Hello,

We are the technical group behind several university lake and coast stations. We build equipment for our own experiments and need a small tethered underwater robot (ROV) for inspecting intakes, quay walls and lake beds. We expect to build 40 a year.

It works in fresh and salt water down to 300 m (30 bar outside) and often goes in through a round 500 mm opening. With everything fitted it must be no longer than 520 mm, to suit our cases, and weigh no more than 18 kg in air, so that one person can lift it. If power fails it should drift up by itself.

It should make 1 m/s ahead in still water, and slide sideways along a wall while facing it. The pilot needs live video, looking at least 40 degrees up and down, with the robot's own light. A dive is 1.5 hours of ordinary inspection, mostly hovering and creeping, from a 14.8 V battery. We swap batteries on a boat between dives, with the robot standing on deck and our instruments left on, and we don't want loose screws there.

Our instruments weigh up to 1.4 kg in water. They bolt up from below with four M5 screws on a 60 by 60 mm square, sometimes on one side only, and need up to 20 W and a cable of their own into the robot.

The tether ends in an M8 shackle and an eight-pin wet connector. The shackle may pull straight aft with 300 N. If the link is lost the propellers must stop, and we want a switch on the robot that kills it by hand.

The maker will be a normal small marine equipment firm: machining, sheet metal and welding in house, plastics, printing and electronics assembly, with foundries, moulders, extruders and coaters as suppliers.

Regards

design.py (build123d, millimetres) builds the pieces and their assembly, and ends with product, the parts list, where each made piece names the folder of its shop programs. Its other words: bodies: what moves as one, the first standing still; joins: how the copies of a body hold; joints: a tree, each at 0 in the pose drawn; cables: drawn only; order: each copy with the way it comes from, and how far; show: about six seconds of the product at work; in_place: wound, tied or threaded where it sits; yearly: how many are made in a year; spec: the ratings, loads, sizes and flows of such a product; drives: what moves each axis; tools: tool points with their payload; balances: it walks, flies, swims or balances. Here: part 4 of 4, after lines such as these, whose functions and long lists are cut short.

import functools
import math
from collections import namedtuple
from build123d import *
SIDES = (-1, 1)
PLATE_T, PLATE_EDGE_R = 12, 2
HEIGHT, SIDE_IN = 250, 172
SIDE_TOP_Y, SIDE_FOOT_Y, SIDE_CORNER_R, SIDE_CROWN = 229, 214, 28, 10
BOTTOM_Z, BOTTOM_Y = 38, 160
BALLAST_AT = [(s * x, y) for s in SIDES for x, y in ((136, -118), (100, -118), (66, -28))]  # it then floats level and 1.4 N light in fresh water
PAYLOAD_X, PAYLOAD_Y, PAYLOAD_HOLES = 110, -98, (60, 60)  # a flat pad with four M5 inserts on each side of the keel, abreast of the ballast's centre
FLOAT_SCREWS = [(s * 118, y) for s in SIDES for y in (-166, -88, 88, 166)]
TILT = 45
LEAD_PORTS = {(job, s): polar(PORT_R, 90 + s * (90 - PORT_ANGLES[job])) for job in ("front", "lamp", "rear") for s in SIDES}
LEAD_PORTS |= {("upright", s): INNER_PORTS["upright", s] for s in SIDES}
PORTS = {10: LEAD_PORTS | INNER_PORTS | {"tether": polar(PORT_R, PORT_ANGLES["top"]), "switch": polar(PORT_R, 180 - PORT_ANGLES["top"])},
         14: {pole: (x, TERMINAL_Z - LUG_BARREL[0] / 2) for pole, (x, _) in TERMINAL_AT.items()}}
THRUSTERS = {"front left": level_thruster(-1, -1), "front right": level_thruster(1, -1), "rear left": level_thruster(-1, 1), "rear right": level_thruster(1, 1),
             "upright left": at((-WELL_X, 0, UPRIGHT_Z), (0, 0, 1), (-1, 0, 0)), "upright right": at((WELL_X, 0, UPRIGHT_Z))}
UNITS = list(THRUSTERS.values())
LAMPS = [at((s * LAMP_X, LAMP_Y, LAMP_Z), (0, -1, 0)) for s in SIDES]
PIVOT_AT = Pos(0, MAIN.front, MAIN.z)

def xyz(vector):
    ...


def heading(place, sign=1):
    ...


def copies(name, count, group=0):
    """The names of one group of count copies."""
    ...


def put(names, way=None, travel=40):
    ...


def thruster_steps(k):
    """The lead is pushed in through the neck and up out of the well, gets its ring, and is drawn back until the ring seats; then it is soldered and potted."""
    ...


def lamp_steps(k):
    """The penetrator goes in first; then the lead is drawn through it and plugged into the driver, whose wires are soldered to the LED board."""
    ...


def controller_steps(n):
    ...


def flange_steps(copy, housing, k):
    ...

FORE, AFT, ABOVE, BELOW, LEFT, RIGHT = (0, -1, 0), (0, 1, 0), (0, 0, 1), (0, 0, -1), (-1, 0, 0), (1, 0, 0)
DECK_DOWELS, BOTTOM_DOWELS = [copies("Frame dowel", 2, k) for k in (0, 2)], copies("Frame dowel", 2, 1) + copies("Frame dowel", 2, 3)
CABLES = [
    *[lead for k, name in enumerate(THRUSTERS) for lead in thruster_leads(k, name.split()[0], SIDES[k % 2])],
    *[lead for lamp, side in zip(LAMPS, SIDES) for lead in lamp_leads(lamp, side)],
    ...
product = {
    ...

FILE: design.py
    # Inserts are set with heat, not pressed cold
    # No liquid thread-locker, which would crack nozzles and dome: the machine screws of thrusters and camera have a nylon patch, and thread-forming screws go in dry.
    # Wet screws in aluminium get barrier paste; each rotor's two fits are pressed wet with epoxy, which keeps sea water off the bare metal; the heat plate's ears get thermal paste.
    # The stator's neck is bedded in the same epoxy as its bore, which shuts the well's floor. Terminals and feed sockets are soldered on the preheated board, before it is fitted.
    "joins": [
        *[[f"Float sleeve-{k + 1}", "Float-1", "glue"] for k in range(len(FLOAT_SCREWS))],
        *[join for k in range(len(UNITS)) for join in (
            [f"Stator-{k + 1}", f"Thruster base-{k + 1}", "glue"], [f"Shaft-{k + 1}", f"Rotor base-{k + 1}", "press"], [f"Magnet ring-{k + 1}", f"Rotor base-{k + 1}", "press"],
            *[[f"Lead potting-{k + 1}", f"{piece}-{k + 1}", "glue"] for piece in ("Thruster base", "Stator", "Lead ring")],
            *[[name, f"Thruster base-{k + 1}", "press"] for name in copies("Bush", 2, k)], *[[name, f"Nozzle-{k + 1}", "press"] for name in copies("Pad insert", 4, k)])],
        *[join for k in range(len(LAMPS)) for join in (
            *[[f"{piece}-{k + 1}", f"Lamp body-{k + 1}", "glue"] for piece in ("LED board", "LED driver")], [f"Lamp clamp-{k + 1}", f"Lamp body-{k + 1}", "clamp"],
            *[[name, f"Lamp clamp-{k + 1}", "press"] for name in copies("Clamp insert", 3, k)])],
        ["Pivot pin-1", "Servo bracket-1", "glue"], *[[name, "Battery pack-1", "glue"] for name in copies("Pack pad", 2) + copies("End pad", 2)],
        *[[name, "Bottom panel-1", "press"] for name in copies("Keel insert", 4) + copies("Payload insert", 8) + BOTTOM_DOWELS], ["Power clamp-1", "Power tube-1", "clamp"],
        *[[name, f"Deck panel-{k + 1}", "press"] for k in (0, 1) for name in DECK_DOWELS[k]],
        ["Leak probe-1", "Main flange-1", "glue"], *[[name, "Tray-1", "press"] for name in copies("Tray insert", 4)],
        ["Gap pad-1", "Heat plate-1", "glue"], ["Bar pad-1", "Controller bar-1", "glue"], *[[name, "Power board-1", "solder"] for name in copies("Battery terminal", 2) + copies("Feed socket", 6)],
        *[[f"Speed controller-{n}", f"Thermal pad-{n}", "glue"] for n in range(1, 7)],
    ],
    "joints": [
        *[{"name": name, "type": "hinge", "on": "frame", "moves": f"{name} rotor", "at": xyz(t.position), "axis": heading(t)} for name, t in THRUSTERS.items()],
        {"name": "tilt", "type": "hinge", "on": "frame", "moves": "camera", "at": xyz(PIVOT_AT.position), "axis": [1, 0, 0], "range": [-TILT, TILT]},
    ],
    "drives": [
        *[{"joint": name, "by": [f"Stator-{k + 1}", f"Magnet ring-{k + 1}"], "rated": 0.42, "peak": 0.5, "speed": 3600 * 6, "brake": False} for k, name in enumerate(THRUSTERS)],
        {"joint": "tilt", "by": ["Servo case-1", "Servo output-1"], "rated": 0.06, "peak": 0.18, "speed": 60, "brake": False},
    ],
    # The payload is weight in water, and takes the ballast's place: 1.4 kg in all, of which either pad bears the whole.
    # Shared between the pads it floats level; all on one pad, the upright thrusters hold its 1.5 N m of roll.
    "tools": [{"on": "Bottom panel-1", "at": [s * PAYLOAD_X, PAYLOAD_Y, BOTTOM_Z], "payload_kg": 1.4} for s in SIDES],
    "balances": True,
    "cables": CABLES,
    "order": [
        put("Bottom panel-1"), put(copies("Keel insert", 4) + copies("Payload insert", 8), ABOVE), put(BOTTOM_DOWELS[:2], LEFT), put(BOTTOM_DOWELS[2:], RIGHT),
        put("Side plate-1", LEFT), put(copies("Frame screw", 10, 0)[6:], LEFT),
        {"group": "deck", "steps": [
            put("Deck panel-1"), put(copies("Main cradle", 2), BELOW), put("Deck panel-2", ABOVE), put(copies("Main cradle screw", 4), ABOVE),
            put(DECK_DOWELS[0], LEFT), put(DECK_DOWELS[1], RIGHT), put("Tether eye-1", BELOW), put(copies("Eye screw", 4), BELOW),
            *[put(copies(name, 2, k), way) for k, way in enumerate((BELOW, ABOVE)) for name in ("Cable guide", "Guide screw")],
            put(copies("Cable clip", 4), BELOW), put(copies("Cable clip screw", 4), BELOW),
            *[step for k in range(4) for step in (thruster_steps(k), put(f"@thruster {k + 1}", BELOW, 60), put(copies("Pad screw", 4, k), ABOVE))]]},
        {"put": ["@deck"], "path": [[15, 0, 0], [0, 0, 190]]}, put(copies("Frame screw", 10, 0)[:6], LEFT), put("Side plate-2", RIGHT), put(copies("Frame screw", 10, 1), RIGHT),
        *[step for k in (4, 5) for step in (thruster_steps(k), put(f"@thruster {k + 1}", ABOVE, 130), put(copies("Pad screw", 4, k), (SIDES[k % 2], 0, 0)))],
        *[step for k in (0, 1) for step in (lamp_steps(k), put(f"@lamp {k + 1}", FORE, 80), put(copies("Clamp screw", 2, k), (SIDES[k], 0, 0)))],
        {"group": "electronics", "steps": [
            put("Heat plate-1"), flange_steps("Main flange-1", "Main", 1), put("@Main flange 2", AFT), put(copies("Heat plate screw", 4), FORE, 70),
            {"group": "tray", "steps": [put("Tray-1"), put(copies("Tray insert", 4), ABOVE)]}, put("@tray", FORE, 60), put(copies("Tray screw", 2, 0), LEFT), put(copies("Tray screw", 2, 1), RIGHT),
            put("Gap pad-1", BELOW, 50), {"group": "power board", "steps": [put("Power board-1"), put(copies("Battery terminal", 2), BELOW), put(copies("Feed socket", 6), ABOVE)]}, put("@power board", BELOW, 60),
            put(copies("Power board screw", 4), BELOW), put(copies("Board screw", 2), BELOW), put("Leak probe-1", FORE, 10),
            *[step for n in range(1, 7) for step in controller_steps(n)], put(copies("Feed plug", 6), ABOVE, 60),
            {"group": "bar", "steps": [put("Controller bar-1"), put("Bar pad-1", BELOW)]}, put("@bar", ABOVE, 50), put(copies("Bar screw", 2), ABOVE),
            put("Computer-1", ABOVE, 50), put(copies("Standoff", 4), ABOVE), put("Flight controller-1", ABOVE), put(copies("Stack screw", 4), ABOVE),
            put("Tether modem-1", BELOW, 50), put(copies("Modem screw", 4), BELOW, 50),
            {"put": ["Ethernet plug-1"], "path": [[0, 14, 0], [0, 0, -45]]}, {"put": ["Ethernet elbow-1", "USB plug-1"], "path": [[0, 14, 0], [0, 0, 50]]},
            put("Servo bracket-1", FORE), put(copies("Bracket screw", 2), FORE, 60), put(["Servo case-1", "Servo output-1"], RIGHT), put(copies("Servo screw", 2), RIGHT), put("Servo horn-1", RIGHT),
            put("Camera cradle-1", FORE), put("Horn screw-1", RIGHT), put("Pivot pin-1", LEFT),
            {"group": "camera", "steps": [put("Camera-1"), put("Camera plug-1", AFT)]}, put("@camera", FORE), put(copies("Camera screw", 4), FORE),
            {"group": "main cap", "steps": [
                put("Main cap-1"), put(copies("Port seal", len(PORTS[10])) + copies("Power port seal", 2), AFT),
                put([*copies("Penetrator", len(LEAD_PORTS)), *copies("Power penetrator", 2), "Vent plug-1", "Switch-1", "Tether connector-1", "Depth sensor-1", "Blank plug-1"], AFT),
                put(copies("Port nut", len(PORTS[10])) + copies("Power port nut", 2), FORE)]},
            put(copies("Cable lug", 2), AFT, 60), put(copies("Terminal screw", 2), BELOW),
            put("@main cap", AFT), put(copies("Cap screw", 3, 1), AFT), put("Main clip-2", AFT), put(copies("Clip screw", 3, 1), AFT)]},
        # The open tray comes down behind the rear cradle and is pushed up to it. The leads are threaded and plugged in, and only then does the tube slide over it.
        {"put": ["@electronics"], "path": [[0, 5, 0], [0, 0, 130]]}, put(copies("Ear screw", 2, 1), AFT, 15),
        {"put": copies("Motor plug", 6), "path": [[0, 5.5, 0], [0, 0, 60]]},
        put("Main tube-1", FORE, 360), flange_steps("Dome flange-1", "Main", 0), put("@Main flange 1", FORE, 110), put("Dome-1", FORE, 70), put("Dome ring-1", FORE, 70),
        put(copies("Cap screw", 3, 0), FORE), put("Main clip-1", FORE, 60), put(copies("Clip screw", 3, 0), FORE), put(copies("Ear screw", 2, 0), FORE),
        {"group": "power housing", "steps": [
            put("Power tube-1"), flange_steps("Power flange-1", "Power", 0), put("@Power flange 1", FORE), put("Locking cord-1") | {"in_place": "threaded"},
            put("Power front cap-1", FORE), put(copies("Cap screw", 3, 2), FORE), put("Power clip-1", FORE), put(copies("Clip screw", 3, 2), FORE),
            put("Power cradle-1", BELOW, 70), put(copies("Ear screw", 4, 1), FORE), put("Power clamp-1", AFT, 60), put("Power clamp screw-1", ABOVE)]},
        put("@power housing", BELOW, 130), put(copies("Power cradle screw", 4), BELOW),
        put(copies("Tail spacer", 4), BELOW), put("Tail plate-1", BELOW), put(copies("Tail screw", 4), BELOW, 50),
        {"group": "rear end", "steps": [
            put("Power rear cap-1"), put([f"Port seal-{len(PORTS[10]) + 1}", "Socket seal-1"], AFT), put(["Power socket-1", "Vent plug-2"], AFT),
            put([f"Port nut-{len(PORTS[10]) + 1}", "Socket nut-1"], FORE), put(copies("Plug standoff", 2), FORE), put("Battery plug-1", FORE), put(copies("Plug screw", 2), FORE),
            flange_steps("Power flange-2", "Power", 1), put("@Power flange 2", FORE, 70), put(copies("Cap screw", 3, 3) + copies("Cap screw", 3, 4), AFT),
            {"group": "pack", "steps": [put("Battery pack-1"), put(copies("Pack pad", 2)) | {"in_place": "wound"}, put("End pad-1", FORE), put("End pad-2", AFT)]}, put("@pack", FORE, 50)]},
        # As at every change of the pack, with the vehicle standing: it is plugged onto the rear end in the open, and both slide in over the tail plate with the vent open.
        put("@rear end", AFT, 340), put("Locking cord-2") | {"in_place": "threaded"}, put("Power plug-1", AFT),
        put(copies("Ballast weight", len(BALLAST_AT) + 1), BELOW), put(copies("Ballast screw", len(BALLAST_AT)), BELOW),
        put("Trim washer-1", ABOVE, 20), put("Trim screw-1", ABOVE), put("Trim nut-1", BELOW),
        {"group": "float", "steps": [put("Float-1"), put(copies("Float sleeve", 8), ABOVE, 80)]}, put("@float", ABOVE, 80), put(copies("Float screw", 8), ABOVE, 90),
    ],
    "show": [
        {"move": {"upright left": 1080, "upright right": -1080, "tilt": TILT}, "seconds": 1.5},  # dive, looking down
        {"light": True, "seconds": 0.5},
        {"move": {"front left": -1440, "front right": 1440, "rear left": 1440, "rear right": -1440, "tilt": 0}, "seconds": 1.5},  # run ahead
        {"move": {"front left": -2520, "front right": 360, "rear left": 360, "rear right": -2520, "tilt": -TILT}, "seconds": 1.5},  # slide along a wall, looking up
        {"move": {"upright left": 0, "upright right": 0, "tilt": 0}, "seconds": 1},  # rise
    ],
    "spec": {"size": [2 * (SIDE_IN + PLATE_T), 2 * SIDE_TOP_Y, HEIGHT], "grams": 13900, "volts": 14.8, "ip": 68, "run_hours": 1.5,
             "loads": [{"on": "Tether eye-1", "newtons": 300, "way": [0, 1, 0]}]},
}
